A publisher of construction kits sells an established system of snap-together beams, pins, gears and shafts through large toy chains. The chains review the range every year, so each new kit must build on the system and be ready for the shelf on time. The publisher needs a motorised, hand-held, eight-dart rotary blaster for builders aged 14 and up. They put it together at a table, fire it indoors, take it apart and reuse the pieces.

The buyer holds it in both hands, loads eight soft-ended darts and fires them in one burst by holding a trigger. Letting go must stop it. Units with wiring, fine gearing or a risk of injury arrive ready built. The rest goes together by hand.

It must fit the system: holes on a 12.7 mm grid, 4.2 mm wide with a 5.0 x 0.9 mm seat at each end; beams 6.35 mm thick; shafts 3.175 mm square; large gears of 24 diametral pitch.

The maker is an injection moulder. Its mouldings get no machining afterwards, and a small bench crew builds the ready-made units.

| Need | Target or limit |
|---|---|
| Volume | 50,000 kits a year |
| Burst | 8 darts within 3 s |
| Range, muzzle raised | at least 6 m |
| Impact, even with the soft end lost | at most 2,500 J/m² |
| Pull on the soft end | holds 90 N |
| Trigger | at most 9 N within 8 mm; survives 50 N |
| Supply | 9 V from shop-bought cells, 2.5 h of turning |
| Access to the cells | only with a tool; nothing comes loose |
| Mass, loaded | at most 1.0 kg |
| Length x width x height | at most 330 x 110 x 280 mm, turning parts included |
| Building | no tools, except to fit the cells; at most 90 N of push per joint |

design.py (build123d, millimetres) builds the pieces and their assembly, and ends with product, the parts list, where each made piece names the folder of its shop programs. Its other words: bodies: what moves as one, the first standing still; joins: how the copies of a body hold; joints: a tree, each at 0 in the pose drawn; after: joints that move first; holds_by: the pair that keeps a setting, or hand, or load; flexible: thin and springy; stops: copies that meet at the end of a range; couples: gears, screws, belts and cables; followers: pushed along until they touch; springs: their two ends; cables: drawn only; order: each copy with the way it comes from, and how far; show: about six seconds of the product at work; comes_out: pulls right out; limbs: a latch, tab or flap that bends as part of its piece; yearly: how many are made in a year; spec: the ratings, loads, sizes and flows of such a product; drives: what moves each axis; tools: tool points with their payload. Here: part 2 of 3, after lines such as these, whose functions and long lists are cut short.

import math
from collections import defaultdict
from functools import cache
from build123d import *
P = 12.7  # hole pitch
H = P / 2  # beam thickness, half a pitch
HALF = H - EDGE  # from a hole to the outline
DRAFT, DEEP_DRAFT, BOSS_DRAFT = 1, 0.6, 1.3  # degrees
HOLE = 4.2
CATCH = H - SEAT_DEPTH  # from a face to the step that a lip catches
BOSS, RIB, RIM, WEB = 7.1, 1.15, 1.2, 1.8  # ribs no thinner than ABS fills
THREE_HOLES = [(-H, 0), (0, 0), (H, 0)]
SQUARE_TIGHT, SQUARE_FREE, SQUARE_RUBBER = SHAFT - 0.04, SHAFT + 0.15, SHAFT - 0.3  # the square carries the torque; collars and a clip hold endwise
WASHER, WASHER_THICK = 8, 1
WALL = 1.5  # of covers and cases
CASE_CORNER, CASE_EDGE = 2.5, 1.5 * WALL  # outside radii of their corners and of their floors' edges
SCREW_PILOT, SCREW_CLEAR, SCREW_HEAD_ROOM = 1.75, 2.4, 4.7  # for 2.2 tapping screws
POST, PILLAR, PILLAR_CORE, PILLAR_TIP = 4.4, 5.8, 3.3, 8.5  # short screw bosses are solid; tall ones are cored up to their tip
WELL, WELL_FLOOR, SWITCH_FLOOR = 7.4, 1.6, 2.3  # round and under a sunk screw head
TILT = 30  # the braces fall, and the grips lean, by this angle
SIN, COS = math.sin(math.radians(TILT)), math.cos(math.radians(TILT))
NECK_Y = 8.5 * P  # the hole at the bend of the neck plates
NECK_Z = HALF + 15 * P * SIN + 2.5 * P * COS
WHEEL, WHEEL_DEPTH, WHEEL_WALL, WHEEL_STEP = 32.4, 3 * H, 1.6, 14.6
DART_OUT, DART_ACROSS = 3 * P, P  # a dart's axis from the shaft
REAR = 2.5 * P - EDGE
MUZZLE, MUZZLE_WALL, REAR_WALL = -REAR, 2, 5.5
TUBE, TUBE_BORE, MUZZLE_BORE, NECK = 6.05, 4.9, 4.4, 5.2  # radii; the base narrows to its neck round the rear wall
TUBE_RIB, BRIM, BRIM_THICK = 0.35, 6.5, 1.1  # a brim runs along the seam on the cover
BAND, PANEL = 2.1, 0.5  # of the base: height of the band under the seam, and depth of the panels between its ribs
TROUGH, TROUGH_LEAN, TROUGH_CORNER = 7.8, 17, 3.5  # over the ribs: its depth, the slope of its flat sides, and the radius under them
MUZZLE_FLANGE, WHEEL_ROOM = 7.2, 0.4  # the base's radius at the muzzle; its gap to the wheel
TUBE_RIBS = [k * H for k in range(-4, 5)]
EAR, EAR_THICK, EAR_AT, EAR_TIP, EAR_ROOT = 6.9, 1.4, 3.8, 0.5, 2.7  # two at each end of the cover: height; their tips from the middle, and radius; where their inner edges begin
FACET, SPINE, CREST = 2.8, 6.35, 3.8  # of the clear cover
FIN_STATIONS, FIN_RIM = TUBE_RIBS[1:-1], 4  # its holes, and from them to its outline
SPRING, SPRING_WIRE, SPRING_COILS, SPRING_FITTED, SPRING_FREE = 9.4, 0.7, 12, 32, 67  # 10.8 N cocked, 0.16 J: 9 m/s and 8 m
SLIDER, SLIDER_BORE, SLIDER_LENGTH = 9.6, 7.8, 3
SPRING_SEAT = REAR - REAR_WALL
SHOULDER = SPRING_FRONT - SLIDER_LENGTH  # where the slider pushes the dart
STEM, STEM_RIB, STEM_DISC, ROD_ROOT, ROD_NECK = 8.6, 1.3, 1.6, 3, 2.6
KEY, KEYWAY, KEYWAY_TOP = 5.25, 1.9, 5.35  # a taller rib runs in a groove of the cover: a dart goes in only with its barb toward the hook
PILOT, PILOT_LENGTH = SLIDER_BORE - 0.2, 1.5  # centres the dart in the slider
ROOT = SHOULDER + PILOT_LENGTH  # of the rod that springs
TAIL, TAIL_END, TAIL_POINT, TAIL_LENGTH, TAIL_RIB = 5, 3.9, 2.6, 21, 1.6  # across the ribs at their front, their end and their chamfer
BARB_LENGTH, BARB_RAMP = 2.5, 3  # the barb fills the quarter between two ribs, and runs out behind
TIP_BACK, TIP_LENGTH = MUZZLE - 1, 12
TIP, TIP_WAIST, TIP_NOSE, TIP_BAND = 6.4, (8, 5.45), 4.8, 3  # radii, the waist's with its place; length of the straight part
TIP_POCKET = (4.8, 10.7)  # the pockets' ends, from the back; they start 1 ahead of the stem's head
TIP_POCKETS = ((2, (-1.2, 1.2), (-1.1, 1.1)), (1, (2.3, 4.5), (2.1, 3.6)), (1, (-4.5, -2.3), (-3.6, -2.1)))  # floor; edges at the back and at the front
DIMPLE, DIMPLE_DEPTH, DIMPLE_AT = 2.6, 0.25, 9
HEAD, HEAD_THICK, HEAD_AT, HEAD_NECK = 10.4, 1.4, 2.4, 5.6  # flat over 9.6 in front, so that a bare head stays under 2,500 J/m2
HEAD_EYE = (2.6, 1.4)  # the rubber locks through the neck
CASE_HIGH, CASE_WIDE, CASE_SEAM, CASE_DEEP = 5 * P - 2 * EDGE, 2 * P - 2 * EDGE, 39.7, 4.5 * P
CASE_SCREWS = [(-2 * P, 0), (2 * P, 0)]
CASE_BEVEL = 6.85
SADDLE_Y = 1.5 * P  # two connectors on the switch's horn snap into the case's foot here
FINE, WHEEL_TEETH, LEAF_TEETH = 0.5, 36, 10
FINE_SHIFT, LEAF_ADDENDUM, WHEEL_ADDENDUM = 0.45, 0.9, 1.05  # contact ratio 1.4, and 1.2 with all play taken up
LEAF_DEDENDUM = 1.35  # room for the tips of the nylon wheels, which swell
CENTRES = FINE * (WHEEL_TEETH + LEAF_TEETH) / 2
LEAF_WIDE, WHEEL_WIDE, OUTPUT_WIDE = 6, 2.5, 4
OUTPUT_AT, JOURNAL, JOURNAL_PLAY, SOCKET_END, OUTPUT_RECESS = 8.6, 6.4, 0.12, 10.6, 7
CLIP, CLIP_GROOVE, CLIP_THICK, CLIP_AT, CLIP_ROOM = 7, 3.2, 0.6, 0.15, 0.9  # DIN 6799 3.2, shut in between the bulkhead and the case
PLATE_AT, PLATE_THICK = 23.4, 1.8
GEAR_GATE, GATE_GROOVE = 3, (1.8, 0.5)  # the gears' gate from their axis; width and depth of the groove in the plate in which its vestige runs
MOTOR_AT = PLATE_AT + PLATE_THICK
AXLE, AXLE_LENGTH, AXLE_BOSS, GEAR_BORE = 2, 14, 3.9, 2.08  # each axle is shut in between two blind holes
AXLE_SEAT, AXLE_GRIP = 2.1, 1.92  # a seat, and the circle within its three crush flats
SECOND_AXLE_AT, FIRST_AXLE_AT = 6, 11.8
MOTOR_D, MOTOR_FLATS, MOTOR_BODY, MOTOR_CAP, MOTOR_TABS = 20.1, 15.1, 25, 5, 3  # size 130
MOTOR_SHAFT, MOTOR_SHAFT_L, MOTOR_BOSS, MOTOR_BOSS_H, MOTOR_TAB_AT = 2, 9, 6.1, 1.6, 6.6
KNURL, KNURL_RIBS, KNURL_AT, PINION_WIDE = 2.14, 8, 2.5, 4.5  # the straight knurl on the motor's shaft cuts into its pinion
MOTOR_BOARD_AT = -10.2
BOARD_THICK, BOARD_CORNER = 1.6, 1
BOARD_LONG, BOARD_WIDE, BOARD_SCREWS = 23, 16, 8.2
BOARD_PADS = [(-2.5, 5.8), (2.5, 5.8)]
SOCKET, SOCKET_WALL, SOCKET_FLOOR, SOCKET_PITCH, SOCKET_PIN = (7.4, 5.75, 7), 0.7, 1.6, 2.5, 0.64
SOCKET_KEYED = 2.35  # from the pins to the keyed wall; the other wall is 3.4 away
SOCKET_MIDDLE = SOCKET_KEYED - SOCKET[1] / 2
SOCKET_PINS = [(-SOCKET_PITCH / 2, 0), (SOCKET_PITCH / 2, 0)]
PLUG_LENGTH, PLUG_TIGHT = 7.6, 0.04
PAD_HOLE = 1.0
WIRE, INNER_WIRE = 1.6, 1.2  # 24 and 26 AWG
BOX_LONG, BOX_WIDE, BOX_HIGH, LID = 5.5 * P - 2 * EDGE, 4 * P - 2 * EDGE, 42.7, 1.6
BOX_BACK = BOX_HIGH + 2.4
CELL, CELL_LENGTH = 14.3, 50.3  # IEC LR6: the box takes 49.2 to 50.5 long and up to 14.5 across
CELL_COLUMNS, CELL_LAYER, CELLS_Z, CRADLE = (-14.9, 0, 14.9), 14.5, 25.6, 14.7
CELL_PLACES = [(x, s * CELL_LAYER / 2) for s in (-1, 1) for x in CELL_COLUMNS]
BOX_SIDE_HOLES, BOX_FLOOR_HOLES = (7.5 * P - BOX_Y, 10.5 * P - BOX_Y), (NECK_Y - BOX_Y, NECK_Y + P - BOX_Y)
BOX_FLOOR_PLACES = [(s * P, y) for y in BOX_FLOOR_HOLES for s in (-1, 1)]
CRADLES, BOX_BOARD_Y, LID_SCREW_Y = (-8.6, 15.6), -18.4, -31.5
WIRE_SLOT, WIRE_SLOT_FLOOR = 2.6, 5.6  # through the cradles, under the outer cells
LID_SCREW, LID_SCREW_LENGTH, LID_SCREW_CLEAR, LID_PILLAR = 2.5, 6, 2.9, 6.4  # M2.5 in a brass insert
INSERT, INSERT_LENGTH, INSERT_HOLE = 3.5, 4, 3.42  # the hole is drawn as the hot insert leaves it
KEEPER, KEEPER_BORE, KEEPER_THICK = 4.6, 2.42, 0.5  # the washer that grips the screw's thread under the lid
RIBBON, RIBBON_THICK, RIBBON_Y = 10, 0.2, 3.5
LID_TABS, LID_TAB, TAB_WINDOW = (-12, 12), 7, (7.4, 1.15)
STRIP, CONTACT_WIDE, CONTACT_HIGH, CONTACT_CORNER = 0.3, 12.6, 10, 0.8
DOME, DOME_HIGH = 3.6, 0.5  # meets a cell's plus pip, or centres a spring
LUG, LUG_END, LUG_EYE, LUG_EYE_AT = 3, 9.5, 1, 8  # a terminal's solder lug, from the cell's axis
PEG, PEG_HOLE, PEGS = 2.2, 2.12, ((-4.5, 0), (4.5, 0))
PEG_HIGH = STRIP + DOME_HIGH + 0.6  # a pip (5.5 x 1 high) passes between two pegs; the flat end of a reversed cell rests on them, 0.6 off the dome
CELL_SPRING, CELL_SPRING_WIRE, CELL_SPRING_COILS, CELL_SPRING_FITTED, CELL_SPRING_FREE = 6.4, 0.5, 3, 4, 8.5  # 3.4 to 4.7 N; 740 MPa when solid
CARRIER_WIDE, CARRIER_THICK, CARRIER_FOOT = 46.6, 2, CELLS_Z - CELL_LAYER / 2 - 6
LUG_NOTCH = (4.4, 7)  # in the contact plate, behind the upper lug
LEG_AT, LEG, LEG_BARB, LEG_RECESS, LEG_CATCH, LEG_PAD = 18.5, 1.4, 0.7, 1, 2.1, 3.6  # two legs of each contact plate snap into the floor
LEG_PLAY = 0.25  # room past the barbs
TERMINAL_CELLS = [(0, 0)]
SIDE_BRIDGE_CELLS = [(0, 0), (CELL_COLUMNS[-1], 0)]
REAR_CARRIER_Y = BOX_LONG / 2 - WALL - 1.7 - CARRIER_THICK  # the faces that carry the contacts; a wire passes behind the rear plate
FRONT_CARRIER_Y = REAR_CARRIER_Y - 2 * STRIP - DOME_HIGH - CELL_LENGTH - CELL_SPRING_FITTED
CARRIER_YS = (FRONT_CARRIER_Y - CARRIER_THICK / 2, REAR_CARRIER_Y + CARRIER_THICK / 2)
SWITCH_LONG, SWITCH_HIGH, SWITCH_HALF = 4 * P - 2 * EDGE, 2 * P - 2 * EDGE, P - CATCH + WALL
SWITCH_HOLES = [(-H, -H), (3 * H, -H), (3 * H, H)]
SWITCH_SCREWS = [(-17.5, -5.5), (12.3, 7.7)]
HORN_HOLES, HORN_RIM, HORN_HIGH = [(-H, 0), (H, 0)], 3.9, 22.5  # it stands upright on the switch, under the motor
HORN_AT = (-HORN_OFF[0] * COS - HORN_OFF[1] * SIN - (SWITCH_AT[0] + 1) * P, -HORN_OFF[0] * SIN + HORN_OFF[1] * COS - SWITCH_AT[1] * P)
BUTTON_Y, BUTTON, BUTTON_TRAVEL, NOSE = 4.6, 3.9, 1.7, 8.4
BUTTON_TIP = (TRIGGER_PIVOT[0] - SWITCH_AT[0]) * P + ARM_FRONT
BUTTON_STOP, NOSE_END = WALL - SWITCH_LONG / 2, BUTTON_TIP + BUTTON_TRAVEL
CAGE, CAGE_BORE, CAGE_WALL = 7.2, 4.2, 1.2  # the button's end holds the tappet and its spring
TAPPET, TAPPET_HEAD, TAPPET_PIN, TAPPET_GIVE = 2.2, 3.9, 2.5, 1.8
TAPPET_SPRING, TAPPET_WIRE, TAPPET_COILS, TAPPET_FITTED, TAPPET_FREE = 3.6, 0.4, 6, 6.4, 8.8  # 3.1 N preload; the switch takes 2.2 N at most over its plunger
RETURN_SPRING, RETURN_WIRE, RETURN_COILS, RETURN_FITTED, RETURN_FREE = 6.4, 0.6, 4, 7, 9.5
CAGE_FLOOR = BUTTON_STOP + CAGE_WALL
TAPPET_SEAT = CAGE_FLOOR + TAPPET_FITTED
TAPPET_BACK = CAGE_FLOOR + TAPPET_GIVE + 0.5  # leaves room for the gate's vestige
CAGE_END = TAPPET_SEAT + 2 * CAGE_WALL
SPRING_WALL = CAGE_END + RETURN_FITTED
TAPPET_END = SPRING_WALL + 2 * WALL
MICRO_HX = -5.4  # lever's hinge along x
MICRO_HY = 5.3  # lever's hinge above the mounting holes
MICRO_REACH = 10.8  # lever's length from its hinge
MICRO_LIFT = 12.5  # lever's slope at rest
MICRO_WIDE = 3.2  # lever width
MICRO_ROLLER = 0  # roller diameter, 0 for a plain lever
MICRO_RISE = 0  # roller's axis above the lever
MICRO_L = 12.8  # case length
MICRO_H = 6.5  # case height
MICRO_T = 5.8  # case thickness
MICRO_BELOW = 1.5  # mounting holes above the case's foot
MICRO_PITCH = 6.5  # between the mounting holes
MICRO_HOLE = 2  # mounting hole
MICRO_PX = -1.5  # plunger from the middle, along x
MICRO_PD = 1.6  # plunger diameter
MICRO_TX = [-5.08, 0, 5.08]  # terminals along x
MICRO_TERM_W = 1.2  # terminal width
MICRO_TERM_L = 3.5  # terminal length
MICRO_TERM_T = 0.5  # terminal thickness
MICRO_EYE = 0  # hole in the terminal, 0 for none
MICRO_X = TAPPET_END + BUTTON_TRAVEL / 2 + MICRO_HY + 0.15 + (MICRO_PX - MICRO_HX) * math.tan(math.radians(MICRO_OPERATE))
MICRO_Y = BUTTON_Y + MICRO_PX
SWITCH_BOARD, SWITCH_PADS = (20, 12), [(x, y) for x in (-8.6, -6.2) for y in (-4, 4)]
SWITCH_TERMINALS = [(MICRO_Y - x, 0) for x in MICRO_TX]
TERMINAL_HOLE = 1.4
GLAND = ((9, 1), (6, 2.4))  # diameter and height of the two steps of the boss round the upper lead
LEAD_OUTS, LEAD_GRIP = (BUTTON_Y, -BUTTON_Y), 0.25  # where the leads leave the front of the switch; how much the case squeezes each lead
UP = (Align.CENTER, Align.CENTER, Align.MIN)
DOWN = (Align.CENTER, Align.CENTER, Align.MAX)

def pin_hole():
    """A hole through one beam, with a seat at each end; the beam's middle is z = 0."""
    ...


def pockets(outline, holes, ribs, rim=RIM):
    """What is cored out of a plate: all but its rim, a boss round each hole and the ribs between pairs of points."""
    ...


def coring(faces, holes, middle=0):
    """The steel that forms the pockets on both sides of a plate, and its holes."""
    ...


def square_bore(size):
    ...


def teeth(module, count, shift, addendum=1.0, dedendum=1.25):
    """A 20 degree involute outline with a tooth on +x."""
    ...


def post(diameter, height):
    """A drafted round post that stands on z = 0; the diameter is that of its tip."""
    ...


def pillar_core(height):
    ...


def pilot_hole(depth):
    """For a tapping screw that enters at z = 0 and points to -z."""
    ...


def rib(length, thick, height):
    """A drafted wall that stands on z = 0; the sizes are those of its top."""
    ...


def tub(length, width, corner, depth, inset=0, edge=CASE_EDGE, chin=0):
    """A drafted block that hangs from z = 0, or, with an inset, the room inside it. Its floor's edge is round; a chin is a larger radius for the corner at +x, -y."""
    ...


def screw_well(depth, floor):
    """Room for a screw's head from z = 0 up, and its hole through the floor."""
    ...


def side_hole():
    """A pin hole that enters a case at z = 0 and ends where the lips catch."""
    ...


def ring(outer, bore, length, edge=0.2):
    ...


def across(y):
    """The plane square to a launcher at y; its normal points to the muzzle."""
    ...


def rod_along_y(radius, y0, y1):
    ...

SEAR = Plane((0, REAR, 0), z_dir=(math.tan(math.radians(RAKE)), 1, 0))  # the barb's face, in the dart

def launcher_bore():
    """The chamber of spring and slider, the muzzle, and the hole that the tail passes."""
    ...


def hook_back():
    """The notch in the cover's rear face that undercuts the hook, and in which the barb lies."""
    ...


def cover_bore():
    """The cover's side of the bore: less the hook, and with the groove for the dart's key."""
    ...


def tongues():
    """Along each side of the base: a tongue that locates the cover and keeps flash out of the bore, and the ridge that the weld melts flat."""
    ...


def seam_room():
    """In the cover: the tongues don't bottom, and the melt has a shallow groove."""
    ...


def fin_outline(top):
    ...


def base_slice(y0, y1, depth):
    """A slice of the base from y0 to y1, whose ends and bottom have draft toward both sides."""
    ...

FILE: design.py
def trough(y0, y1, less=0):
    """A length of the base's section: two flat sides that lean in under the band."""
    foot = BRIM - less - (TROUGH - less - BAND) * math.tan(math.radians(TROUGH_LEAN))
    side = [(BRIM - less, 0), (BRIM - less, -BAND), (foot, less - TROUGH)]
    with BuildPart() as part:
        with BuildSketch(across(y1)) as section:
            Polygon(*side[::-1], *[(-x, z) for x, z in side], align=None)
            fillet(section.vertices().group_by(Axis.Y)[0], TROUGH_CORNER - less)
        extrude(amount=y1 - y0)
        add(base_slice(y0, y1, TROUGH - less), mode=Mode.INTERSECT)
    return part.part


def make_launcher_base(side=-1):
    """A deep trough with a band under the seam, ribs, and a flange at each end, on a fin with a row of holes; the fin lies on one side of its middle."""
    holes = [(y, -P) for y in FIN_STATIONS]
    cores = coring(pockets(fin_outline(0), holes, [((y, 0), (y, -2 * P)) for y in FIN_STATIONS]), holes)
    with BuildPart() as fin:
        extrude(Plane.YZ * fin_outline(-BAND), side * H, taper=DRAFT)
        add([Plane.YZ.offset(side * H / 2) * core for core in cores], mode=Mode.SUBTRACT)
    with BuildPart() as muzzle:
        add(trough(MUZZLE, MUZZLE + MUZZLE_WALL))
        add(rod_along_y(MUZZLE_FLANGE, 0, MUZZLE), mode=Mode.INTERSECT)
    with BuildPart() as base:
        Box(2 * BRIM, REAR - MUZZLE, BAND, align=DOWN)
        add([rod_along_y(NECK, REAR, 0), rod_along_y(TUBE - 0.2, SPRING_SEAT + 1, MUZZLE)])
        add(base_slice(MUZZLE, REAR, TROUGH), mode=Mode.INTERSECT)
        add(trough(TUBE_RIBS[0], TUBE_RIBS[-1], PANEL))
        add([trough(y - RIB / 2, y + RIB / 2) for y in TUBE_RIBS])
        add([trough(REAR - EAR_THICK, REAR), muzzle.part, fin.part])
        split(bisect_by=Plane.XY, keep=Keep.BOTTOM)
        with Locations((side * DART_ACROSS, 0, -DART_OUT)):  # the wheel reaches under the first rib
            add(rod_along_y(WHEEL + WHEEL_ROOM, TUBE_RIBS[0] + RIB, MUZZLE + MUZZLE_WALL), mode=Mode.SUBTRACT)
        add(launcher_bore(), mode=Mode.SUBTRACT)
        add(tongues())
    return base.part


def make_left_launcher_base():
    return make_launcher_base(1)


def drafted(y0, y1):
    """A slice of the cover from y0 to y1, whose ends lean in."""
    with BuildPart() as part:
        with BuildSketch():
            with Locations((0, (y0 + y1) / 2)):
                Rectangle(3 * EAR, y1 - y0)
        extrude(amount=EAR + 0.5, taper=DRAFT)
    return part.part


def facets(out):
    """The cover's section, all along the launcher."""
    side = [(out, 0), (out - 0.06, FACET), (out - TUBE + FACET, SPINE)]
    with BuildPart() as prism:
        with BuildSketch(across(REAR)):
            Polygon(*side, *[(-x, z) for x, z in side[::-1]], align=None)
        extrude(amount=REAR - MUZZLE)
    return prism.part


def ears():
    """The section of a pair of pointed ears, all along the launcher."""
    point = (EAR_AT, EAR + EAR_TIP)
    with BuildPart() as prism:
        with BuildSketch(across(REAR)) as section:
            with BuildLine():
                RadiusArc(point, (BRIM, BRIM_THICK), 2 * BRIM)
                Polyline((BRIM, BRIM_THICK), (BRIM, 0), (0, 0), (0, FACET), (EAR_ROOT, FACET), point)
            make_face()
            fillet(section.vertices().sort_by(Axis.Y)[-1], EAR_TIP)
            mirror(about=Plane.YZ)
        extrude(amount=REAR - MUZZLE)
    return prism.part


def make_launcher_cover():
    first, last, ribbed = TUBE_RIBS[0] - RIB / 2, TUBE_RIBS[-1] + RIB / 2, facets(TUBE + TUBE_RIB)
    with BuildPart() as crest:  # over the groove at the muzzle
        with BuildSketch(across(TUBE_RIBS[0])):
            Trapezoid(CREST + 0.6, SPINE, 87, align=(Align.CENTER, Align.MIN))
        extrude(amount=TUBE_RIBS[0] - MUZZLE)
    with BuildPart() as cover:
        add([rod_along_y(TUBE - 0.1, REAR, MUZZLE), crest.part])
        Box(2 * BRIM, REAR - MUZZLE, BRIM_THICK, align=UP)
        add(drafted(MUZZLE, REAR), mode=Mode.INTERSECT)
        add(facets(TUBE) & drafted(first, last))
        add([ribbed & drafted(y - RIB / 2, y + RIB / 2) for y in TUBE_RIBS])
        add([ears() & drafted(y, y + EAR_THICK) for y in (MUZZLE, REAR - EAR_THICK)])
        add([seam_room(), cover_bore(), hook_back()], mode=Mode.SUBTRACT)
    return cover.part


def make_slider():
    return ring(SLIDER, SLIDER_BORE, SLIDER_LENGTH, 0.15)


def coil(outer, wire, length):
    with BuildPart() as spring:
        Cylinder(outer / 2, length, align=UP)
        Hole(outer / 2 - wire)
    return spring.part


def make_dart_spring():
    return coil(SPRING, SPRING_WIRE, SPRING_FITTED)


def cruciform(size, thick, root):
    """Four ribs with round roots; the upright pair has draft."""
    with BuildSketch() as section:
        Polygon((thick / 2 + 0.1, 0), (thick / 2 - 0.1, size), (0.1 - thick / 2, size), (-thick / 2 - 0.1, 0), (0.1 - thick / 2, -size), (thick / 2 - 0.1, -size), align=None)
        Rectangle(2 * size, thick)
        fillet([v for v in section.vertices() if 0.1 < abs(v.Y) < thick and abs(v.X) < thick], root)
    return section.sketch


def spun(*profile):
    """A solid of revolution about y, from its radii and their places."""
    with BuildPart() as part:
        with BuildSketch():
            Polygon((0, profile[0][1]), *profile, (0, profile[-1][1]), align=None)
        revolve(axis=Axis.Y)
    return part.part


def dart_head():
    """The end of the stem that lies in the tip, from the tip's back at y = 0."""
    back, front = -HEAD_AT, -HEAD_AT - HEAD_THICK
    with BuildPart() as head:
        add(spun((HEAD / 2, front), (HEAD / 2, back), (HEAD_NECK / 2, back), (HEAD_NECK / 2, 0)))
        fillet([e for e in head.edges().filter_by(GeomType.CIRCLE) if e.radius > HEAD_NECK / 2 + 0.1], 0.4)
        with BuildSketch():
            with Locations((0, -HEAD_AT / 2)):
                SlotOverall(*HEAD_EYE)
        extrude(amount=HEAD, both=True, mode=Mode.SUBTRACT)
    return head.part


def dart_tail():
    """Four ribs that rise out of the rod on ramps and taper to the end. Toward the hook they begin with a step instead, the barb."""
    crest, end = REAR + BARB_LENGTH, REAR + TAIL_LENGTH
    with BuildPart() as barb:
        add(spun((TAIL / 2, REAR - 1), (TAIL / 2, crest), (ROD_NECK / 2, crest + BARB_RAMP)))
        with Locations((0, REAR, -TAIL_RIB / 2)):
            Box(TAIL, TAIL_LENGTH, TAIL, align=(Align.MIN, Align.CENTER, Align.MIN), mode=Mode.INTERSECT)
        split(bisect_by=SEAR)
    with BuildPart() as tail:
        add(spun((ROD_NECK / 2, REAR), (TAIL / 2, crest), (TAIL_END / 2, end - 1), (TAIL_POINT / 2, end)))
        extrude(across(end) * cruciform(TAIL, TAIL_RIB, 0.3), TAIL_LENGTH, mode=Mode.INTERSECT)
        add(barb.part)
    return tail.part


def make_dart_stem():
    """Head, ribbed body with its key, shoulder, a tapered rod that springs, and the barbed tail."""
    with BuildPart() as body:
        extrude(across(SHOULDER) * cruciform(KEY, STEM_RIB, STEM_RIB / 2), SHOULDER - TIP_BACK)
        with BuildSketch(across(SHOULDER)):
            Circle(STEM / 2)
            Rectangle(KEYWAY, KEY, align=(Align.CENTER, Align.MIN))
        extrude(amount=SHOULDER - TIP_BACK, mode=Mode.INTERSECT)
        chamfer(body.edges().filter_by(Axis.X).group_by(Axis.Z)[-1].sort_by(Axis.Y)[-1], 0.4)  # leads the key into its groove
    with BuildPart() as stem:
        add(body.part)
        add(rod_along_y(STEM / 2, TIP_BACK + STEM_DISC, TIP_BACK))
        add(spun((STEM / 2, SHOULDER - STEM_DISC), (STEM / 2, SHOULDER), (PILOT / 2, SHOULDER), (PILOT / 2, ROOT - 0.5), (PILOT / 2 - 0.5, ROOT), (ROD_ROOT / 2, ROOT),
                   (ROD_NECK / 2, REAR - 2), (ROD_NECK / 2, REAR)))
        add([Pos(0, TIP_BACK) * dart_head(), dart_tail()])
    return stem.part


def make_dart_tip():
    """Soft and flat-nosed, with three pockets on each side ahead of the stem's head and a dimple on top, moulded over the stem's head and through its neck. Its back is y = 0."""
    nose, waist = -TIP_LENGTH, (TIP_WAIST[1], -TIP_WAIST[0])
    back, front = (-y for y in TIP_POCKET)
    skin = TIP_NOSE + (TIP_WAIST[1] - TIP_NOSE) * (TIP_LENGTH - DIMPLE_AT) / (TIP_LENGTH - TIP_WAIST[0])
    ball = (DIMPLE ** 2 / 4 + DIMPLE_DEPTH ** 2) / (2 * DIMPLE_DEPTH)
    with BuildPart() as hollows:
        for side in (-1, 1):
            for floor, rear_edges, front_edges in TIP_POCKETS:
                with BuildSketch(Plane.YZ.offset(side * floor)) as pocket:
                    Polygon((back, rear_edges[0]), (back, rear_edges[1]), (front, front_edges[1]), (front, front_edges[0]), align=None)
                    fillet(pocket.vertices(), 0.3)
                extrude(amount=side * TIP)
    with BuildPart() as tip:
        with BuildSketch() as profile:
            Polygon((0, nose), (TIP_NOSE, nose), waist, (TIP, -TIP_BAND), (TIP, 0), (0, 0), align=None)
            for y, radius in ((nose, 0.6), (waist[1], 10), (-TIP_BAND, 8), (0, 0.8)):
                fillet([v for v in profile.vertices() if v.X > TIP_NOSE - 1 and abs(v.Y - y) < 0.01], radius)
        revolve(axis=Axis.Y)
        add(hollows.part, mode=Mode.SUBTRACT)
        with Locations(Pos(0, -DIMPLE_AT, skin - DIMPLE_DEPTH + ball) * Rot(90, 0, 0)):
            Sphere(ball, mode=Mode.SUBTRACT)
        add(dart_head(), mode=Mode.SUBTRACT)
    return tip.part


# ======================================================================== motor module: x is up, the output axis is z
CASE_SIDE_HOLES = [Location(Plane((-1.5 * P, s * P, H), x_dir=(1, 0, 0), z_dir=(0, s, 0))) for s in (-1, 1)]
CASE_FOOT_HOLES = [Location(Plane((-2.5 * P, s * H, SADDLE_Y - H + z), x_dir=(0, 0, 1), z_dir=(-1, 0, 0))) for s in (-1, 1) for z, _ in THREE_HOLES]
CAP_PILLARS = [Pos(x, y, CASE_DEEP) * Rot(180, 0, 0) for x, y in CASE_SCREWS]
MOTOR_BOARD = Pos(MOTOR_BOARD_AT, 0, CASE_DEEP - SOCKET[2] - BOARD_THICK)


def motor_case_body(inset=0):
    return Pos(0, 0, CASE_SEAM) * tub(CASE_HIGH, CASE_WIDE, CASE_CORNER, CASE_SEAM, inset)


def journal(play=0):
    """The output gear's long front bearing, or, with play, its bore in the case."""
    return Pos(0, 0, OUTPUT_AT) * Rot(180, 0, 0) * post(JOURNAL + play, OUTPUT_AT - CLIP_ROOM + play)


def clip_room():
    return Solid.make_cylinder(CLIP / 2 + 0.3, CLIP_ROOM)


def axle_seat(depth):
    """Three flats give way to the axle, so that it sits without play however the moulding strays, and without splitting the boss."""
    with BuildPart() as seat:
        with BuildSketch():
            Circle(AXLE_SEAT / 2)
            RegularPolygon(AXLE_GRIP / 2, 3, major_radius=False, mode=Mode.INTERSECT)
        extrude(amount=depth)
    return seat.part


def make_motor_case():
    """The mouths of the two screw wells take the ends of two pins in the bulkhead, which guide the module on."""
    with BuildPart() as case:
        add(motor_case_body())
        add(motor_case_body(WALL), mode=Mode.SUBTRACT)
        with Locations(*CASE_SCREWS):
            add(post(WELL, PLATE_AT))
        with GridLocations(CASE_HIGH - 3 * WALL, 0, 2, 1):  # these tie the wells to the end walls
            add(rib(2.8, 4.6, PLATE_AT))
        with Locations((-CENTRES, 0)):
            add(post(AXLE_BOSS, OUTPUT_AT - 0.2))
        add(post(JOURNAL + 3.4, OUTPUT_AT - 0.4))
        with Locations(*[(-1.5 * P, s * (P - 3.1)) for s in (-1, 1)]):
            add(rib(BOSS, 2 * (CATCH - 3.1) - 0.2, H + BOSS / 2))
        with Locations((3.1 - 2.5 * P, 0)):  # the foot, for the studs of the saddle
            add(rib(2 * (CATCH - 3.1) - 0.3, CASE_WIDE - 2 * WALL, SADDLE_Y + BOSS / 2))
        with Locations(*CASE_SIDE_HOLES, *CASE_FOOT_HOLES):
            add(side_hole(), mode=Mode.SUBTRACT)
        with Locations(*CASE_SCREWS):
            add(screw_well(PLATE_AT, WELL_FLOOR), mode=Mode.SUBTRACT)
        with Locations((-CENTRES, 0, SECOND_AXLE_AT - 0.2)):
            add(axle_seat(H), mode=Mode.SUBTRACT)
        add([journal(JOURNAL_PLAY), clip_room()], mode=Mode.SUBTRACT)
    return case.part


def motor_cap_body(inset=0):
    """The lower rear corner is bevelled, and lies on the switch."""
    with BuildPart() as body:
        with BuildSketch(Plane.XY.offset(CASE_SEAM)):
            Rectangle(CASE_HIGH - 2 * inset, CASE_WIDE - 2 * inset)
        extrude(amount=CASE_DEEP - CASE_SEAM - inset, taper=DEEP_DRAFT)
        split(bisect_by=Plane((CASE_BEVEL - CASE_HIGH / 2, 0, CASE_DEEP), z_dir=(-COS, 0, SIN)).offset(-inset), keep=Keep.BOTTOM)
        fillet(body.edges().filter_by_position(Axis.Z, CASE_SEAM + 1, CASE_DEEP + 1), CASE_CORNER - inset)
    return body.part


def socket_window():
    with BuildSketch() as window:
        with Locations((0, SOCKET_MIDDLE)):
            Rectangle(SOCKET[0] + 0.5, SOCKET[1] + 0.5)
    return window.sketch


def make_motor_cap():
    back = Pos(0, 0, CASE_DEEP - 0.5) * Rot(180, 0, 0)
    with BuildPart() as cap:
        add(motor_cap_body())
        add(motor_cap_body(WALL), mode=Mode.SUBTRACT)
        with Locations(back):
            with Locations(*CASE_SCREWS):
                add(post(PILLAR, CASE_DEEP - 0.5 - MOTOR_AT))
            with Locations((CENTRES, -5), (CENTRES, 5)):  # these hold the motor down
                add(rib(9, 1.2, CASE_DEEP - 0.5 - MOTOR_AT - MOTOR_BODY))
            with Locations((MOTOR_BOARD_AT - BOARD_SCREWS, 0), (MOTOR_BOARD_AT + BOARD_SCREWS, 0)):
                add(post(POST, SOCKET[2] - 0.5))
            with GridLocations(4 * H, CASE_WIDE - 2 * WALL - 1.3, 2, 2):  # these enter the case
                add(rib(1.2, 1.1, CASE_DEEP - CASE_SEAM + 2))
        add(motor_cap_body() + Pos(0, 0, CASE_SEAM) * Box(CASE_HIGH - 2 * WALL, CASE_WIDE - 2 * WALL - 0.15, CASE_SEAM, align=DOWN), mode=Mode.INTERSECT)
        with Locations(*[(x, y, MOTOR_AT) for x, y in CASE_SCREWS]):
            add(pilot_hole(7.2), rotation=(180, 0, 0), mode=Mode.SUBTRACT)
        with Locations(*[(MOTOR_BOARD_AT + s * BOARD_SCREWS, 0, CASE_DEEP - SOCKET[2]) for s in (-1, 1)]):
            add(pilot_hole(5.7), rotation=(180, 0, 0), mode=Mode.SUBTRACT)
        with Locations(*CAP_PILLARS):
            add(pillar_core(CASE_DEEP - MOTOR_AT), mode=Mode.SUBTRACT)
        extrude(MOTOR_BOARD * socket_window(), 2 * SOCKET[2], mode=Mode.SUBTRACT)
    return cap.part


def gate_groove():
    return Solid.make_cylinder(GEAR_GATE + GATE_GROOVE[0] / 2, GATE_GROOVE[1]) - Solid.make_cylinder(GEAR_GATE - GATE_GROOVE[0] / 2, GATE_GROOVE[1])


def make_gear_plate():
    """Carries the motor between two cheeks and the rear ends of both axles. Its front is z = 0."""
    second = PLATE_AT - OUTPUT_AT - LEAF_WIDE - WHEEL_WIDE - 0.2
    with BuildPart() as plate:
        with BuildSketch():
            RectangleRounded(CASE_HIGH - 2 * WALL - 1.6, CASE_WIDE - 2 * WALL - 0.6, 1.5)
        extrude(amount=PLATE_THICK)
        with Locations(*[(CENTRES, s * (MOTOR_FLATS / 2 + 0.8), PLATE_THICK) for s in (-1, 1)]):
            add(rib(10, 1.2, 9))
        with Locations((-AXLE / 2, 0, PLATE_THICK)):  # stops the first axle, beside the motor
            Box(1.5 * AXLE, 2 * AXLE, PLATE_THICK, align=UP)
        with Locations(Pos(-CENTRES, 0) * Rot(180, 0, 0)):
            add(post(AXLE_BOSS, second))
        with Locations(*CASE_SCREWS):
            Hole(SCREW_CLEAR / 2)
        with Locations((CENTRES, 0)):
            Hole(MOTOR_BOSS / 2 + 0.05)
        with Locations((0, 0, FIRST_AXLE_AT - PLATE_AT), (-CENTRES, 0, SECOND_AXLE_AT - PLATE_AT)):
            add(axle_seat(AXLE_LENGTH + 0.2), mode=Mode.SUBTRACT)
        add(gate_groove(), mode=Mode.SUBTRACT)
    return plate.part


def leaves():
    with BuildSketch() as pinion:
        add(teeth(FINE, LEAF_TEETH, FINE_SHIFT, LEAF_ADDENDUM, LEAF_DEDENDUM), rotation=180 / LEAF_TEETH)
    return pinion.sketch


def make_motor_pinion():
    with BuildPart() as pinion:
        extrude(leaves(), PINION_WIDE)
        Hole(MOTOR_SHAFT / 2 - 0.02)
    return pinion.part


def make_compound_gear():
    with BuildPart() as gear:
        extrude(leaves(), LEAF_WIDE)
        extrude(Pos(0, 0, LEAF_WIDE) * teeth(FINE, WHEEL_TEETH, -FINE_SHIFT, WHEEL_ADDENDUM), WHEEL_WIDE)
        Hole(GEAR_BORE / 2)
    return gear.part


def make_output_gear():
    """A square socket in front for the drive shaft; behind, a bore that carries the front end of the first axle."""
    with BuildPart() as gear:
        extrude(Pos(0, 0, OUTPUT_AT) * teeth(FINE, WHEEL_TEETH, -FINE_SHIFT, WHEEL_ADDENDUM), OUTPUT_WIDE)
        with BuildSketch(Plane.XY.offset(OUTPUT_AT + OUTPUT_WIDE)):
            Circle(OUTPUT_RECESS)
            Circle(JOURNAL / 2, mode=Mode.SUBTRACT)
        extrude(amount=-2, mode=Mode.SUBTRACT)
        with BuildSketch(Plane.XZ):
            Polygon((0, OUTPUT_AT - 0.2), (JOURNAL / 2 + 0.9, OUTPUT_AT - 0.2), (JOURNAL / 2 + 0.9, OUTPUT_AT), (2.1, OUTPUT_AT + OUTPUT_WIDE),
                    (2.1, OUTPUT_AT + LEAF_WIDE - 0.15), (0, OUTPUT_AT + LEAF_WIDE - 0.15), align=None)
        revolve(axis=Axis.Z)
        add(journal())
        chamfer(gear.edges().sort_by(Axis.Z)[0], 0.3)
        extrude(square_bore(SQUARE_TIGHT), SOCKET_END, mode=Mode.SUBTRACT)
        add(post(HOLE, SOCKET_END - H), mode=Mode.SUBTRACT)  # leads the shaft in
        with Locations((0, 0, FIRST_AXLE_AT - 0.2)):
            Cylinder(GEAR_BORE / 2, H, align=UP, mode=Mode.SUBTRACT)
    return gear.part


def make_axle():
    with BuildPart() as axle:
        Cylinder(AXLE / 2, AXLE_LENGTH, align=UP)
        chamfer(axle.edges().filter_by(GeomType.CIRCLE), 0.2)
    return axle.part


def make_motor():
    with BuildPart() as motor:
        for top, length, less in ((0, MOTOR_BODY - MOTOR_CAP, 0), (MOTOR_CAP - MOTOR_BODY, MOTOR_CAP, 1)):
            with BuildSketch(Plane.XY.offset(top)):
                Circle((MOTOR_D - less) / 2)
                Rectangle(MOTOR_D + 1, MOTOR_FLATS - less, mode=Mode.INTERSECT)
            extrude(amount=-length)
        fillet(motor.faces().sort_by(Axis.Z)[-1].edges(), 0.9)
        Cylinder(MOTOR_BOSS / 2, MOTOR_BOSS_H, align=UP)
        Cylinder(MOTOR_SHAFT / 2 + 0.02, 2 * MOTOR_BOSS_H + 2, mode=Mode.SUBTRACT)
        with Locations((0, 0, -MOTOR_BODY)):
            Cylinder(MOTOR_BOSS / 2, MOTOR_TABS / 2, align=DOWN)  # rear bearing
            with Locations((-MOTOR_TAB_AT, 0), (MOTOR_TAB_AT, 0)):
                Box(0.4, 2, MOTOR_TABS, align=DOWN)  # terminals
    return motor.part


def make_motor_shaft():
    with BuildPart() as shaft:
        with Locations((0, 0, -MOTOR_BOSS_H - 0.9)):
            Cylinder(MOTOR_SHAFT / 2, MOTOR_SHAFT_L + MOTOR_BOSS_H + 0.9, align=UP)
        chamfer(shaft.edges().group_by(Axis.Z)[-1], 0.2)
        with BuildSketch(Plane.XY.offset(KNURL_AT)):
            with PolarLocations(KNURL / 2 - 0.15, KNURL_RIBS):
                RegularPolygon(0.15, 4)
        extrude(amount=PINION_WIDE - 1)
    return shaft.part


def make_screw(length):
    """Pan-head tapping screw 2.2."""
    with BuildPart() as screw:
        with BuildSketch(Plane.XZ):
            Polygon((0, -length), (0.2, -length), (1.1, 1.76 - length), (1.1, 0), (2.1, 0), (2.1, 1.06), (1.4, 1.83), (0, 1.83), align=None)
        revolve(axis=Axis.Z)
        with Locations((0, 0, 1.83)):
            Box(2.2, 0.5, 1, align=DOWN, mode=Mode.SUBTRACT)
            Box(0.5, 2.2, 1, align=DOWN, mode=Mode.SUBTRACT)
    return screw.part


# ======================================================================== boards, sockets and plugs
def make_socket_board():
    with BuildPart() as board:
        with BuildSketch():
            RectangleRounded(BOARD_LONG, BOARD_WIDE, BOARD_CORNER)
            with Locations((-BOARD_SCREWS, 0), (BOARD_SCREWS, 0)):
                Circle(SCREW_CLEAR / 2, mode=Mode.SUBTRACT)
            with Locations(*SOCKET_PINS, *BOARD_PADS):
                Circle(PAD_HOLE / 2, mode=Mode.SUBTRACT)
        extrude(amount=BOARD_THICK)
    return board.part


def make_switch_board():
    with BuildPart() as board:
        with BuildSketch():
            RectangleRounded(*SWITCH_BOARD, BOARD_CORNER)
            with Locations(*SWITCH_TERMINALS):
                Circle(TERMINAL_HOLE / 2, mode=Mode.SUBTRACT)
            with Locations(*SWITCH_PADS):
                Circle(PAD_HOLE / 2, mode=Mode.SUBTRACT)
        extrude(amount=BOARD_THICK)
    return board.part


def plug_section(tight=0):
    """The plug's body with its two key ribs."""
    with BuildSketch() as section:
        with Locations((0, SOCKET_MIDDLE)):
            Rectangle(SOCKET[0] - 2 * SOCKET_WALL + tight, SOCKET[1] - 2 * SOCKET_WALL + tight)
        with Locations(*[(1.5 * x, SOCKET_KEYED) for x, y in SOCKET_PINS]):
            Rectangle(0.9, 1, align=(Align.CENTER, Align.MAX))
    return section.sketch


def make_socket():
    with BuildPart() as socket:
        with Locations((0, SOCKET_MIDDLE)):
            Box(*SOCKET, align=UP)
        extrude(Pos(0, 0, SOCKET_FLOOR) * plug_section(), SOCKET[2], mode=Mode.SUBTRACT)
        with Locations(*[(x, y, -3) for x, y in SOCKET_PINS]):
            Box(SOCKET_PIN, SOCKET_PIN, 9, align=UP)
    return socket.part


def make_plug():
    with BuildPart() as plug:
        extrude(plug_section(PLUG_TIGHT), PLUG_LENGTH)
        with Locations((0, SOCKET_MIDDLE, PLUG_LENGTH)):
            Box(SOCKET[0], SOCKET[1] - 2 * SOCKET_WALL + PLUG_TIGHT, 1, align=DOWN)
        with Locations(*[(x, y, PLUG_LENGTH) for x, y in SOCKET_PINS]):
            Cylinder(WIRE / 2 + 0.1, 2, align=DOWN, mode=Mode.SUBTRACT)
        with Locations(*SOCKET_PINS):
            Box(SOCKET_PIN, SOCKET_PIN, 4.8, align=UP, mode=Mode.SUBTRACT)
    return plug.part


# ======================================================================== battery box
BOX_SIDE_PLACES = [Location(Plane((s * 2 * P, y, H), x_dir=(0, 0, 1), z_dir=(s, 0, 0))) for y in BOX_SIDE_HOLES for s in (-1, 1)]
BOX_BOARD = Pos(0, BOX_BOARD_Y, SOCKET[2] + BOARD_THICK) * Rot(0, 180, 0) * Rot(0, 0, 180)
LID_PILLAR_CORE = Pos(0, LID_SCREW_Y + 0.4)
LEG_PLACES = [Pos(0, y) * Rot(0, 0, turn) for y in CARRIER_YS for turn in (0, 180)]


def battery_body(inset=0):
    return Pos(0, 0, BOX_HIGH) * tub(BOX_WIDE, BOX_LONG, CASE_CORNER, BOX_HIGH, inset)


def leg_window(barb=0):
    """Where a leg of a contact plate passes the floor; with a barb, the recess under it in which that catches."""
    size = LEG + LEG_BARB + 0.3 + barb, CARRIER_THICK + 0.3, LEG_CATCH if barb else LEG_PAD
    return Pos(LEG_AT - 0.1 - barb, 0) * Box(*size, align=(Align.MIN, Align.CENTER, Align.MIN), mode=Mode.PRIVATE)


def battery_shell():
    """The case's walls, and two cradles for the cells, whose roots are rounded."""
    top, span = CELLS_Z - CELL_LAYER / 2 - 3, (CRADLES[1] + 2, CRADLES[0] - 2)
    with BuildPart() as cradles:
        with Locations(*[(0, y) for y in CRADLES]):
            add(rib(BOX_WIDE, 1.2, top))
    with BuildPart() as shell:
        add(battery_body())
        add(battery_body(WALL) - cradles.part, mode=Mode.SUBTRACT)
        cheeks = [face for face in shell.faces().filter_by_position(Axis.Y, *span[::-1]) if abs(face.normal_at().Y) > 0.99]
        fillet([edge for face in cheeks for edge in face.edges() if edge.center().Z < top - 1], 0.6)
        add([Pos(x, 0, CELLS_Z - CELL_LAYER / 2) * rod_along_y(CRADLE / 2, *span) for x in CELL_COLUMNS], mode=Mode.SUBTRACT)
        with Locations(*[Pos(x, sum(span) / 2, CELLS_Z) * Rot(180, 0, 0) for x in CELL_COLUMNS[::2]]):
            add(rib(WIRE_SLOT, span[0] - span[1], CELLS_Z - WIRE_SLOT_FLOOR), mode=Mode.SUBTRACT)
    return shell.part

def make_battery_case():
    with BuildPart() as inside:
        for y, wide in ((REAR_CARRIER_Y - 0.9, 1.6), (FRONT_CARRIER_Y + 0.9, 1.6), (FRONT_CARRIER_Y - CARRIER_THICK - 0.82, 3)):  # guides of the contact plates
            with Locations(*[(s * (BOX_WIDE / 2 - 1 - wide / 2), y) for s in (-1, 1)]):
                add(rib(wide, 1, BOX_HIGH - 3))
        with Locations(*[(x, REAR_CARRIER_Y + CARRIER_THICK + 1.22) for x in (-19.5, -5, 5, 19.5)]):  # the rear plate leans on these
            add(rib(1, 1.8, BOX_HIGH - 3))
        with Locations(*LEG_PLACES):
            with Locations((BOX_WIDE / 2 - 2.4, 0)):
                add(rib(2.4, CARRIER_THICK + 0.8, CARRIER_FOOT))
            with Locations((LEG_AT + 0.9, 0)):
                add(rib(6.4, CARRIER_THICK + 3, LEG_PAD))
        with Locations((0, LID_SCREW_Y)):
            add(post(LID_PILLAR, BOX_HIGH))
        with Locations((-BOARD_SCREWS, BOX_BOARD_Y), (BOARD_SCREWS, BOX_BOARD_Y)):
            add(post(POST, SOCKET[2]))
        with Locations(*BOX_FLOOR_PLACES):
            add(post(BOSS, CATCH))
        with Locations(*[(s * (2 * P - 3.2), y) for y in BOX_SIDE_HOLES for s in (-1, 1)]):
            add(rib(2 * (CATCH - 3.2) - 0.2, BOSS, H + BOSS / 2))
        add(battery_body(WALL / 3), mode=Mode.INTERSECT)
    with BuildPart() as case:
        add(battery_shell())
        add(inside.part)
        with Locations((0, (BOX_LONG - WALL) / 2, BOX_HIGH)):  # the rear wall stands above the lid
            Box(BOX_WIDE - 5, WALL, BOX_BACK - BOX_HIGH, align=UP)
        with Locations(*[(x, BOX_LONG / 2, BOX_HIGH) for x in LID_TABS]):
            Box(TAB_WINDOW[0], 2 * WALL + 1, TAB_WINDOW[1], align=UP, mode=Mode.SUBTRACT)
        with Locations(*BOX_SIDE_PLACES, *[Pos(x, y) * Rot(180, 0, 0) for x, y in BOX_FLOOR_PLACES]):
            add(side_hole(), mode=Mode.SUBTRACT)
        with Locations((-BOARD_SCREWS, BOX_BOARD_Y, SOCKET[2]), (BOARD_SCREWS, BOX_BOARD_Y, SOCKET[2])):
            add(pilot_hole(5.7), mode=Mode.SUBTRACT)
        with Locations((0, LID_SCREW_Y, BOX_HIGH)):
            Cylinder(KEEPER / 2 + 0.1, KEEPER_THICK, align=DOWN, mode=Mode.SUBTRACT)
            Cylinder(INSERT_HOLE / 2, KEEPER_THICK + INSERT_LENGTH + 1.2, align=DOWN, mode=Mode.SUBTRACT)
        add(LID_PILLAR_CORE * pillar_core(BOX_HIGH), mode=Mode.SUBTRACT)
        add([place * leg_window(barb) for place in LEG_PLACES for barb in (0, LEG_RECESS)], mode=Mode.SUBTRACT)
        extrude(BOX_BOARD * socket_window(), 2 * SOCKET[2], mode=Mode.SUBTRACT)
    return case.part


def make_battery_lid():
    """Two tabs slide into the rear wall, and a captive screw holds the front: undone, it lifts the lid on its keeper and stays in it."""
    back, upper = BOX_LONG / 2 - WALL - 0.1, CELLS_Z + CELL_LAYER / 2 - BOX_HIGH
    with BuildPart() as lid:
        with BuildSketch():
            with Locations((0, (back - BOX_LONG / 2) / 2)):
                RectangleRounded(BOX_WIDE, back + BOX_LONG / 2, CASE_CORNER)
        extrude(amount=LID)
        chamfer(lid.edges().group_by(Axis.Z)[-1], 0.4)
        with Locations(*[(x, back + 0.5) for x in LID_TABS]):
            Box(LID_TAB, 2, 1, align=UP)
        with Locations(*[Pos(0, y) * Rot(180, 0, 0) for y in CRADLES]):
            add(rib(BOX_WIDE - 2 * WALL - 0.8, 1.1, -upper - 3))
        add([Pos(x, 0, upper) * rod_along_y(CRADLE / 2, BOX_LONG, -BOX_LONG) for x in CELL_COLUMNS], mode=Mode.SUBTRACT)
        with Locations((0, LID_SCREW_Y)):
            Hole(LID_SCREW_CLEAR / 2)
    return lid.part


def make_lid_screw():
    """Pan-head machine screw M2.5."""
    with BuildPart() as screw:
        with BuildSketch(Plane.XZ):
            Polygon((0, -LID_SCREW_LENGTH), (LID_SCREW / 2 - 0.3, -LID_SCREW_LENGTH), (LID_SCREW / 2, 0.3 - LID_SCREW_LENGTH), (LID_SCREW / 2, 0), (LID_SCREW, 0), (LID_SCREW, 0.94), (1.45, 2.1), (0, 2.1), align=None)
        revolve(axis=Axis.Z)
        with Locations((0, 0, 2.1)):
            Box(2.6, 0.6, 1.2, align=DOWN, mode=Mode.SUBTRACT)
            Box(0.6, 2.6, 1.2, align=DOWN, mode=Mode.SUBTRACT)
    return screw.part


def sleeve(outer, bore, length):
    with BuildPart() as part:
        Cylinder(outer / 2, length, align=DOWN)
        Hole(bore / 2)
    return part.part


def make_insert():
    return sleeve(INSERT, LID_SCREW, INSERT_LENGTH)


def make_keeper():
    return sleeve(KEEPER, KEEPER_BORE, KEEPER_THICK)


def make_ribbon():
    """Glued to one wall, it runs under the cells and back over them. Pulled, it lifts them out."""
    bend = CELL / 2 + RIBBON_THICK
    low, high, side = CELLS_Z - CELL_LAYER / 2 - bend, CELLS_Z + CELL_LAYER / 2 + bend, CELL_COLUMNS[-1] + bend
    wall = [(WALL + RIBBON_THICK / 2 - BOX_WIDE / 2 + (BOX_HIGH - z) * math.tan(math.radians(DEEP_DRAFT)), z) for z in (high, low)]
    with BuildPart() as ribbon:
        with BuildSketch(Plane.XZ):
            with BuildLine():
                FilletPolyline(*wall, (side, low), (side, high), (CELL_COLUMNS[0], high), radius=bend)
            trace(line_width=RIBBON_THICK)
        extrude(amount=RIBBON / 2, both=True)
    return ribbon.part


def make_contact_plate():
    """Carries the contacts of one end of the cells on its pegs, and snaps into the floor with two legs."""
    foot, top, catch = CARRIER_FOOT - CELLS_Z, BOX_HIGH - CELLS_Z - 0.1, LEG_CATCH - CELLS_Z - LEG_PLAY
    leg = [(LEG_AT, foot), (LEG_AT, catch), (LEG_AT - LEG_BARB, catch), (LEG_AT - LEG_BARB, catch - 0.3), (LEG_AT + 0.2, 0.1 - CELLS_Z), (LEG_AT + LEG, 0.1 - CELLS_Z), (LEG_AT + LEG, foot)]
    with BuildPart() as plate:
        with BuildSketch():
            with Locations((0, (foot + top) / 2)):
                RectangleRounded(CARRIER_WIDE, top - foot, 0.8)
            with Locations((CELL_COLUMNS[0], top)):
                RectangleRounded(LUG_NOTCH[0], 2 * LUG_NOTCH[1], 1, mode=Mode.SUBTRACT)
            Polygon(*leg, align=None)
            Polygon(*[(-x, y) for x, y in leg[::-1]], align=None)
        extrude(amount=-CARRIER_THICK)
        with Locations(*CELL_PLACES), Locations(*PEGS):
            Cylinder(PEG / 2, PEG_HIGH, align=UP)
        chamfer(plate.edges().group_by(Axis.Z)[-1], 0.15)
    return plate.part


def contact_outline(cells):
    """Corners of a contact's blank; that of one cell has a lug."""
    left, right, top = cells[0][0] - CONTACT_WIDE / 2, cells[-1][0] + CONTACT_WIDE / 2, CONTACT_HIGH / 2
    lug = [(LUG / 2, top), (LUG / 2, LUG_END), (-LUG / 2, LUG_END), (-LUG / 2, top)] if len(cells) == 1 else []
    return [(left, -top), (right, -top), (right, top), *lug, (left, top)]


def contact_holes(cells):
    return [(x + dx, y + dy, PEG_HOLE) for x, y in cells for dx, dy in PEGS] + [(0, LUG_EYE_AT, LUG_EYE)] * (len(cells) == 1)


def contact(cells):
    """A flat plate with a dome on the axis of each cell."""
    with BuildPart() as strip:
        with BuildSketch() as blank:
            Polygon(*contact_outline(cells), align=None)
            fillet(blank.vertices(), CONTACT_CORNER)
            for x, y, diameter in contact_holes(cells):
                with Locations((x, y)):
                    Circle(diameter / 2, mode=Mode.SUBTRACT)
        extrude(amount=STRIP)
        for z, mode in ((STRIP, Mode.ADD), (0, Mode.SUBTRACT)):
            with Locations(*[(x, y, z) for x, y in cells]):
                Cone(DOME / 2 + DOME_HIGH, DOME / 2, DOME_HIGH, align=UP, mode=mode)
    return strip.part


def make_terminal():
    return contact(TERMINAL_CELLS)


def make_side_bridge():
    return contact(SIDE_BRIDGE_CELLS)


def make_cell_spring():
    return coil(CELL_SPRING, CELL_SPRING_WIRE, CELL_SPRING_FITTED)


def make_cell():
    with BuildPart() as cell:
        Cylinder(CELL / 2, CELL_LENGTH - 1.2, align=UP)
        chamfer(cell.edges().filter_by(GeomType.CIRCLE), 0.4)
        Cylinder(2.55, CELL_LENGTH, align=UP)
    return cell.part


# ======================================================================== switch: x along the braces, y square to them
def along_x(radius, x0, x1, y=BUTTON_Y):
    return Solid.make_cylinder(radius, x1 - x0, Plane((x0, y, 0), z_dir=(1, 0, 0)))


def switch_room(inset=WALL):
    return tub(SWITCH_LONG, SWITCH_HIGH, CASE_CORNER, SWITCH_HALF, inset, chin=HALF)


HORN = Pos(*HORN_AT) * Rot(0, 0, TILT)
HORN_PINS = [tuple((HORN * Pos(*spot)).position)[:2] for spot in HORN_HOLES]


def horn(inset=0):
    """Ties the braces to the motor, 100 ahead of the neck: the muzzle takes 110 N upward before a stud lets go."""
    return HORN * Pos(0, HORN_RIM - HORN_HIGH / 2) * tub(P + 2 * HORN_RIM, HORN_HIGH, HORN_RIM, H, inset, edge=1.2)


def switch_openings():
    """The guides of button and tappet, and the slots in which the halves grip the leads."""
    with BuildPart() as openings:
        add([along_x(BUTTON / 2 + 0.15, NOSE_END - 1, BUTTON_STOP + 0.5), along_x(TAPPET / 2 + 0.15, SPRING_WALL - 1, SPRING_WALL + 3)])
        with Locations(*[(SWITCH_LONG / 2, y) for y in LEAD_OUTS]):
            Box(2 * GLAND[-1][1] + 0.4, 2 * WIRE + 0.4, WIRE - LEAD_GRIP)
    return openings.part


def gland():
    """Half of the stepped boss from which the battery's lead loops."""
    with BuildPart() as boss:
        for diameter, height in GLAND:
            with BuildSketch(Plane.YZ.offset(SWITCH_LONG / 2 - WALL)):
                with Locations((LEAD_OUTS[0], 0)):
                    Circle(diameter / 2)
            extrude(amount=WALL + height)
            fillet(boss.faces().sort_by(Axis.X)[-1].edges(), 0.6)
        split(bisect_by=Plane.XY, keep=Keep.BOTTOM)
    return boss.part


def switch_shell():
    """One half of the case under z = 0. The leads run between it and the brace."""
    with BuildPart() as shell:
        add([switch_room(0), horn(), gland()])
        with Locations(((NOSE_END + BUTTON_STOP) / 2, BUTTON_Y)):
            add(tub(BUTTON_STOP - NOSE_END, NOSE, 0.5, NOSE / 2, edge=0))
        add([switch_room(), horn(WALL)], mode=Mode.SUBTRACT)
        with Locations(*[(x, y, 1 - H) for x, y in HORN_PINS]):
            add(post(BOSS - 0.2, H - 1))
        with Locations(*[(x, y, -H / 2) for x, y in HORN_PINS]):
            add(pin_hole(), mode=Mode.SUBTRACT)
        with Locations((SPRING_WALL + WALL / 2, BUTTON_Y + 1.6, 1 - SWITCH_HALF)):
            add(rib(WALL, 11, SWITCH_HALF - 1))
        with Locations(*[Pos(x, y, 1 - SWITCH_HALF) * Rot(180, 0, 0) for x, y in SWITCH_HOLES]):
            add(post(BOSS, P - SWITCH_HALF + 1))
        with Locations(*[(MICRO_X, MICRO_Y + s * MICRO_PITCH / 2, 1 - SWITCH_HALF) for s in (-1, 1)]):
            add(post(2.8, SWITCH_HALF - 1 - MICRO_T / 2))
        with Locations(*[Pos(x, y, -P) * Rot(180, 0, 0) for x, y in SWITCH_HOLES]):
            add(side_hole(), mode=Mode.SUBTRACT)
        add(switch_openings(), mode=Mode.SUBTRACT)
    return shell.part


def make_switch_case():
    with BuildPart() as case:
        add(switch_shell())
        with Locations(*[(x, y, 1 - SWITCH_HALF) for x, y in SWITCH_SCREWS]):
            add(post(POST, SWITCH_HALF - 0.2))
        with Locations(*[(x, y, 0.8) for x, y in SWITCH_SCREWS]):
            add(pilot_hole(6.2), mode=Mode.SUBTRACT)
        with Locations(*[(MICRO_X, MICRO_Y + s * MICRO_PITCH / 2, -MICRO_T / 2) for s in (-1, 1)]):
            Cylinder(0.95, 3, align=UP)  # pegs for the microswitch
    return case.part


def make_switch_lid():
    with BuildPart() as lid:
        add(switch_shell())
        with Locations(*[(x, y, 1 - SWITCH_HALF) for x, y in SWITCH_SCREWS]):
            add(post(WELL, SWITCH_HALF - 1))
        with Locations(*[(x, y, -SWITCH_HALF) for x, y in SWITCH_SCREWS]):
            add(screw_well(SWITCH_HALF, SWITCH_FLOOR), mode=Mode.SUBTRACT)
        with Locations(*SWITCH_SCREWS):
            Cylinder(POST / 2 + 0.12, 0.8, align=DOWN, mode=Mode.SUBTRACT)  # pilots on the posts of the case
        mirror(about=Plane.XY, mode=Mode.REPLACE)
    return lid.part


def cage_room():
    """The pocket in the button for the tappet and its spring, and the slot for the tappet's stem; both are open to +z."""
    with BuildPart() as room:
        for width, x0, x1 in ((CAGE_BORE, CAGE_FLOOR, CAGE_END - CAGE_WALL), (TAPPET + 0.3, TAPPET_SEAT, CAGE_END + 1)):
            add(along_x(width / 2, x0, x1, 0))
            with Locations((x0, 0)):
                Box(x1 - x0, width, CAGE, align=(Align.MIN, Align.CENTER, Align.MIN))
    return room.part


def make_button():
    with BuildPart() as button:
        with BuildSketch():
            Polygon((BUTTON_TIP, 0), (CAGE_END, 0), (CAGE_END, CAGE / 2), (BUTTON_STOP, CAGE / 2), (BUTTON_STOP, BUTTON / 2), (BUTTON_TIP, BUTTON / 2), align=None)
        revolve(axis=Axis.X)
        add(cage_room(), mode=Mode.SUBTRACT)
    return button.part


def make_tappet():
    """A round-nosed stem, a head that its spring holds against the end of the cage, and a pin in that spring."""
    back, front = TAPPET_BACK, TAPPET_SEAT + CAGE_WALL
    with BuildPart() as tappet:
        with BuildSketch() as profile:
            Polygon((back, 0), (TAPPET_END, 0), (TAPPET_END, TAPPET / 2), (front, TAPPET / 2), (front, TAPPET_HEAD / 2), (TAPPET_SEAT, TAPPET_HEAD / 2), (TAPPET_SEAT, TAPPET_PIN / 2),
                    (back + 0.3, TAPPET_PIN / 2), (back, TAPPET_PIN / 2 - 0.3), align=None)
            fillet(profile.vertices().group_by(Axis.X)[-1].sort_by(Axis.Y)[-1], TAPPET / 2 - 0.1)
        revolve(axis=Axis.X)
    return tappet.part


def make_tappet_spring():
    return coil(TAPPET_SPRING, TAPPET_WIRE, TAPPET_FITTED)


def make_return_spring():
    return coil(RETURN_SPRING, RETURN_WIRE, RETURN_FITTED)


def make_micro_case():
    top = MICRO_H - MICRO_BELOW
    with BuildPart() as case:
        with Locations((0, top - MICRO_H / 2, MICRO_T / 2)):
            Box(MICRO_L, MICRO_H, MICRO_T)
        chamfer(case.edges().filter_by(Axis.Z), 0.4)
        with Locations((-MICRO_PITCH / 2, 0, MICRO_T / 2), (MICRO_PITCH / 2, 0, MICRO_T / 2)):
            Cylinder(MICRO_HOLE / 2, MICRO_T, mode=Mode.SUBTRACT)
        with Locations((MICRO_PX, top - 1.4, MICRO_T / 2)):
            Box(MICRO_PD + 0.9, 2.8, MICRO_PD + 0.1, mode=Mode.SUBTRACT)  # the plunger's guide
        with Locations((MICRO_HX, MICRO_HY, MICRO_T / 2)):
            Cylinder(0.65, MICRO_WIDE + 0.2, mode=Mode.SUBTRACT)  # groove for the lever's hinge
        with BuildSketch(Plane.XY.offset(MICRO_T - 1.2)):
            with Locations((0, top - MICRO_H / 2)):
                Rectangle(MICRO_L, MICRO_H)
                Rectangle(MICRO_L - 0.4, MICRO_H - 0.4, mode=Mode.SUBTRACT)
        extrude(amount=0.15, mode=Mode.SUBTRACT)  # joint of case and cover
    return case.part


def make_micro_lever():
    under = (MICRO_PX - MICRO_HX) * math.tan(math.radians(MICRO_LIFT)) + MICRO_HY  # the lever's height over the plunger
    foot = MICRO_H - MICRO_BELOW - 1
    with BuildPart() as lever:
        with Locations(Location((MICRO_HX, MICRO_HY, MICRO_T / 2), (0, 0, MICRO_LIFT))):
            Cylinder(0.6, MICRO_WIDE)  # rolled end, the hinge
            with Locations((MICRO_REACH / 2, 0, 0)):
                Box(MICRO_REACH, 0.3, MICRO_WIDE)
            if MICRO_ROLLER:
                with Locations((MICRO_REACH, MICRO_RISE / 2 + 0.3, MICRO_WIDE / 2 - 0.15), (MICRO_REACH, MICRO_RISE / 2 + 0.3, 0.15 - MICRO_WIDE / 2)):
                    Box(2, MICRO_RISE + 0.9, 0.3)  # ears
                with Locations((MICRO_REACH, MICRO_RISE, 0)):
                    Cylinder(MICRO_ROLLER / 2, MICRO_WIDE - 0.6)
                    Cylinder(0.6, MICRO_WIDE + 0.4)
        with Locations(Location((MICRO_PX, (under - 0.1 + foot) / 2, MICRO_T / 2), (90, 0, 0))):
            Cylinder(MICRO_PD / 2, under - 0.1 - foot)  # the plunger, which follows the lever
    return lever.part


def make_micro_terminals():
    with BuildPart() as tabs:
        with Locations(*[(x, -MICRO_BELOW - MICRO_TERM_L / 2, MICRO_T / 2) for x in MICRO_TX]):
            Box(MICRO_TERM_T, MICRO_TERM_L, MICRO_TERM_W)
        if MICRO_EYE:
            with Locations(*[Location((x, -MICRO_BELOW - MICRO_TERM_L + 2.2, MICRO_T / 2), (0, 90, 0)) for x in MICRO_TX]):
                Cylinder(MICRO_EYE / 2, 2, mode=Mode.SUBTRACT)
    return tabs.part


# ======================================================================== where everything goes
X, Y, Z = Vector(1, 0, 0), Vector(0, 1, 0), Vector(0, 0, 1)
A, B = Vector(0, -COS, -SIN), Vector(0, -SIN, COS)  # down along the braces, up along the grips
SIDES = (-1, 1)
places, joins, bodies = defaultdict(list), [], defaultdict(list)


def row(n):
    """Height of the bulkhead's n-th row of holes."""
    return NECK_Z + (n - 3) * P


def grip(x, a, b):
    """A place in the grip frame: a pitches along the braces and b above their upper row."""
    return Vector(x, NECK_Y, NECK_Z) + A * (a + 1) * P + B * b * P


def station(n):
    """n beam thicknesses ahead of the large gear's back."""
    return -WASHER_THICK - n * H


def frame(origin, x_dir, z_dir):
    return Location(Plane(origin, x_dir=x_dir, z_dir=z_dir))


def along(origin, way):
    return Location(Plane(origin, z_dir=way))


def connector(origin, plate_way, flange_way):
    return frame(origin, plate_way.cross(flange_way), flange_way)


def put(piece, place, *held, how="snap", body="frame"):
    """Places a copy, joins it to those that it holds, and gives its name."""
    places[piece].append(place)
    name = f"{piece}-{len(places[piece])}"
    joins.extend([name, other, how] for other in held)
    bodies[body].append(name)
    return name


def pin(origin, way, *held, piece="Pin", body="frame"):
    return put(piece, along(origin, way), *held, body=body)


def step(copies, way=None, travel=80):
    copies = [copies] if isinstance(copies, str) else list(copies)
    return {"put": copies, "from": [round(v, 6) for v in way], "travel": travel} if way is not None else {"put": copies}


def steps(way, *lots, travel=80):
    return [step(lot, way, travel) for lot in lots]


def group(name, *its_steps):
    return {"group": name, "steps": list(its_steps)}


FLIP = Rot(180, 0, 0)

# ---- Motor module
MOTOR = frame((0, H, row(3.5)), Z, Y)
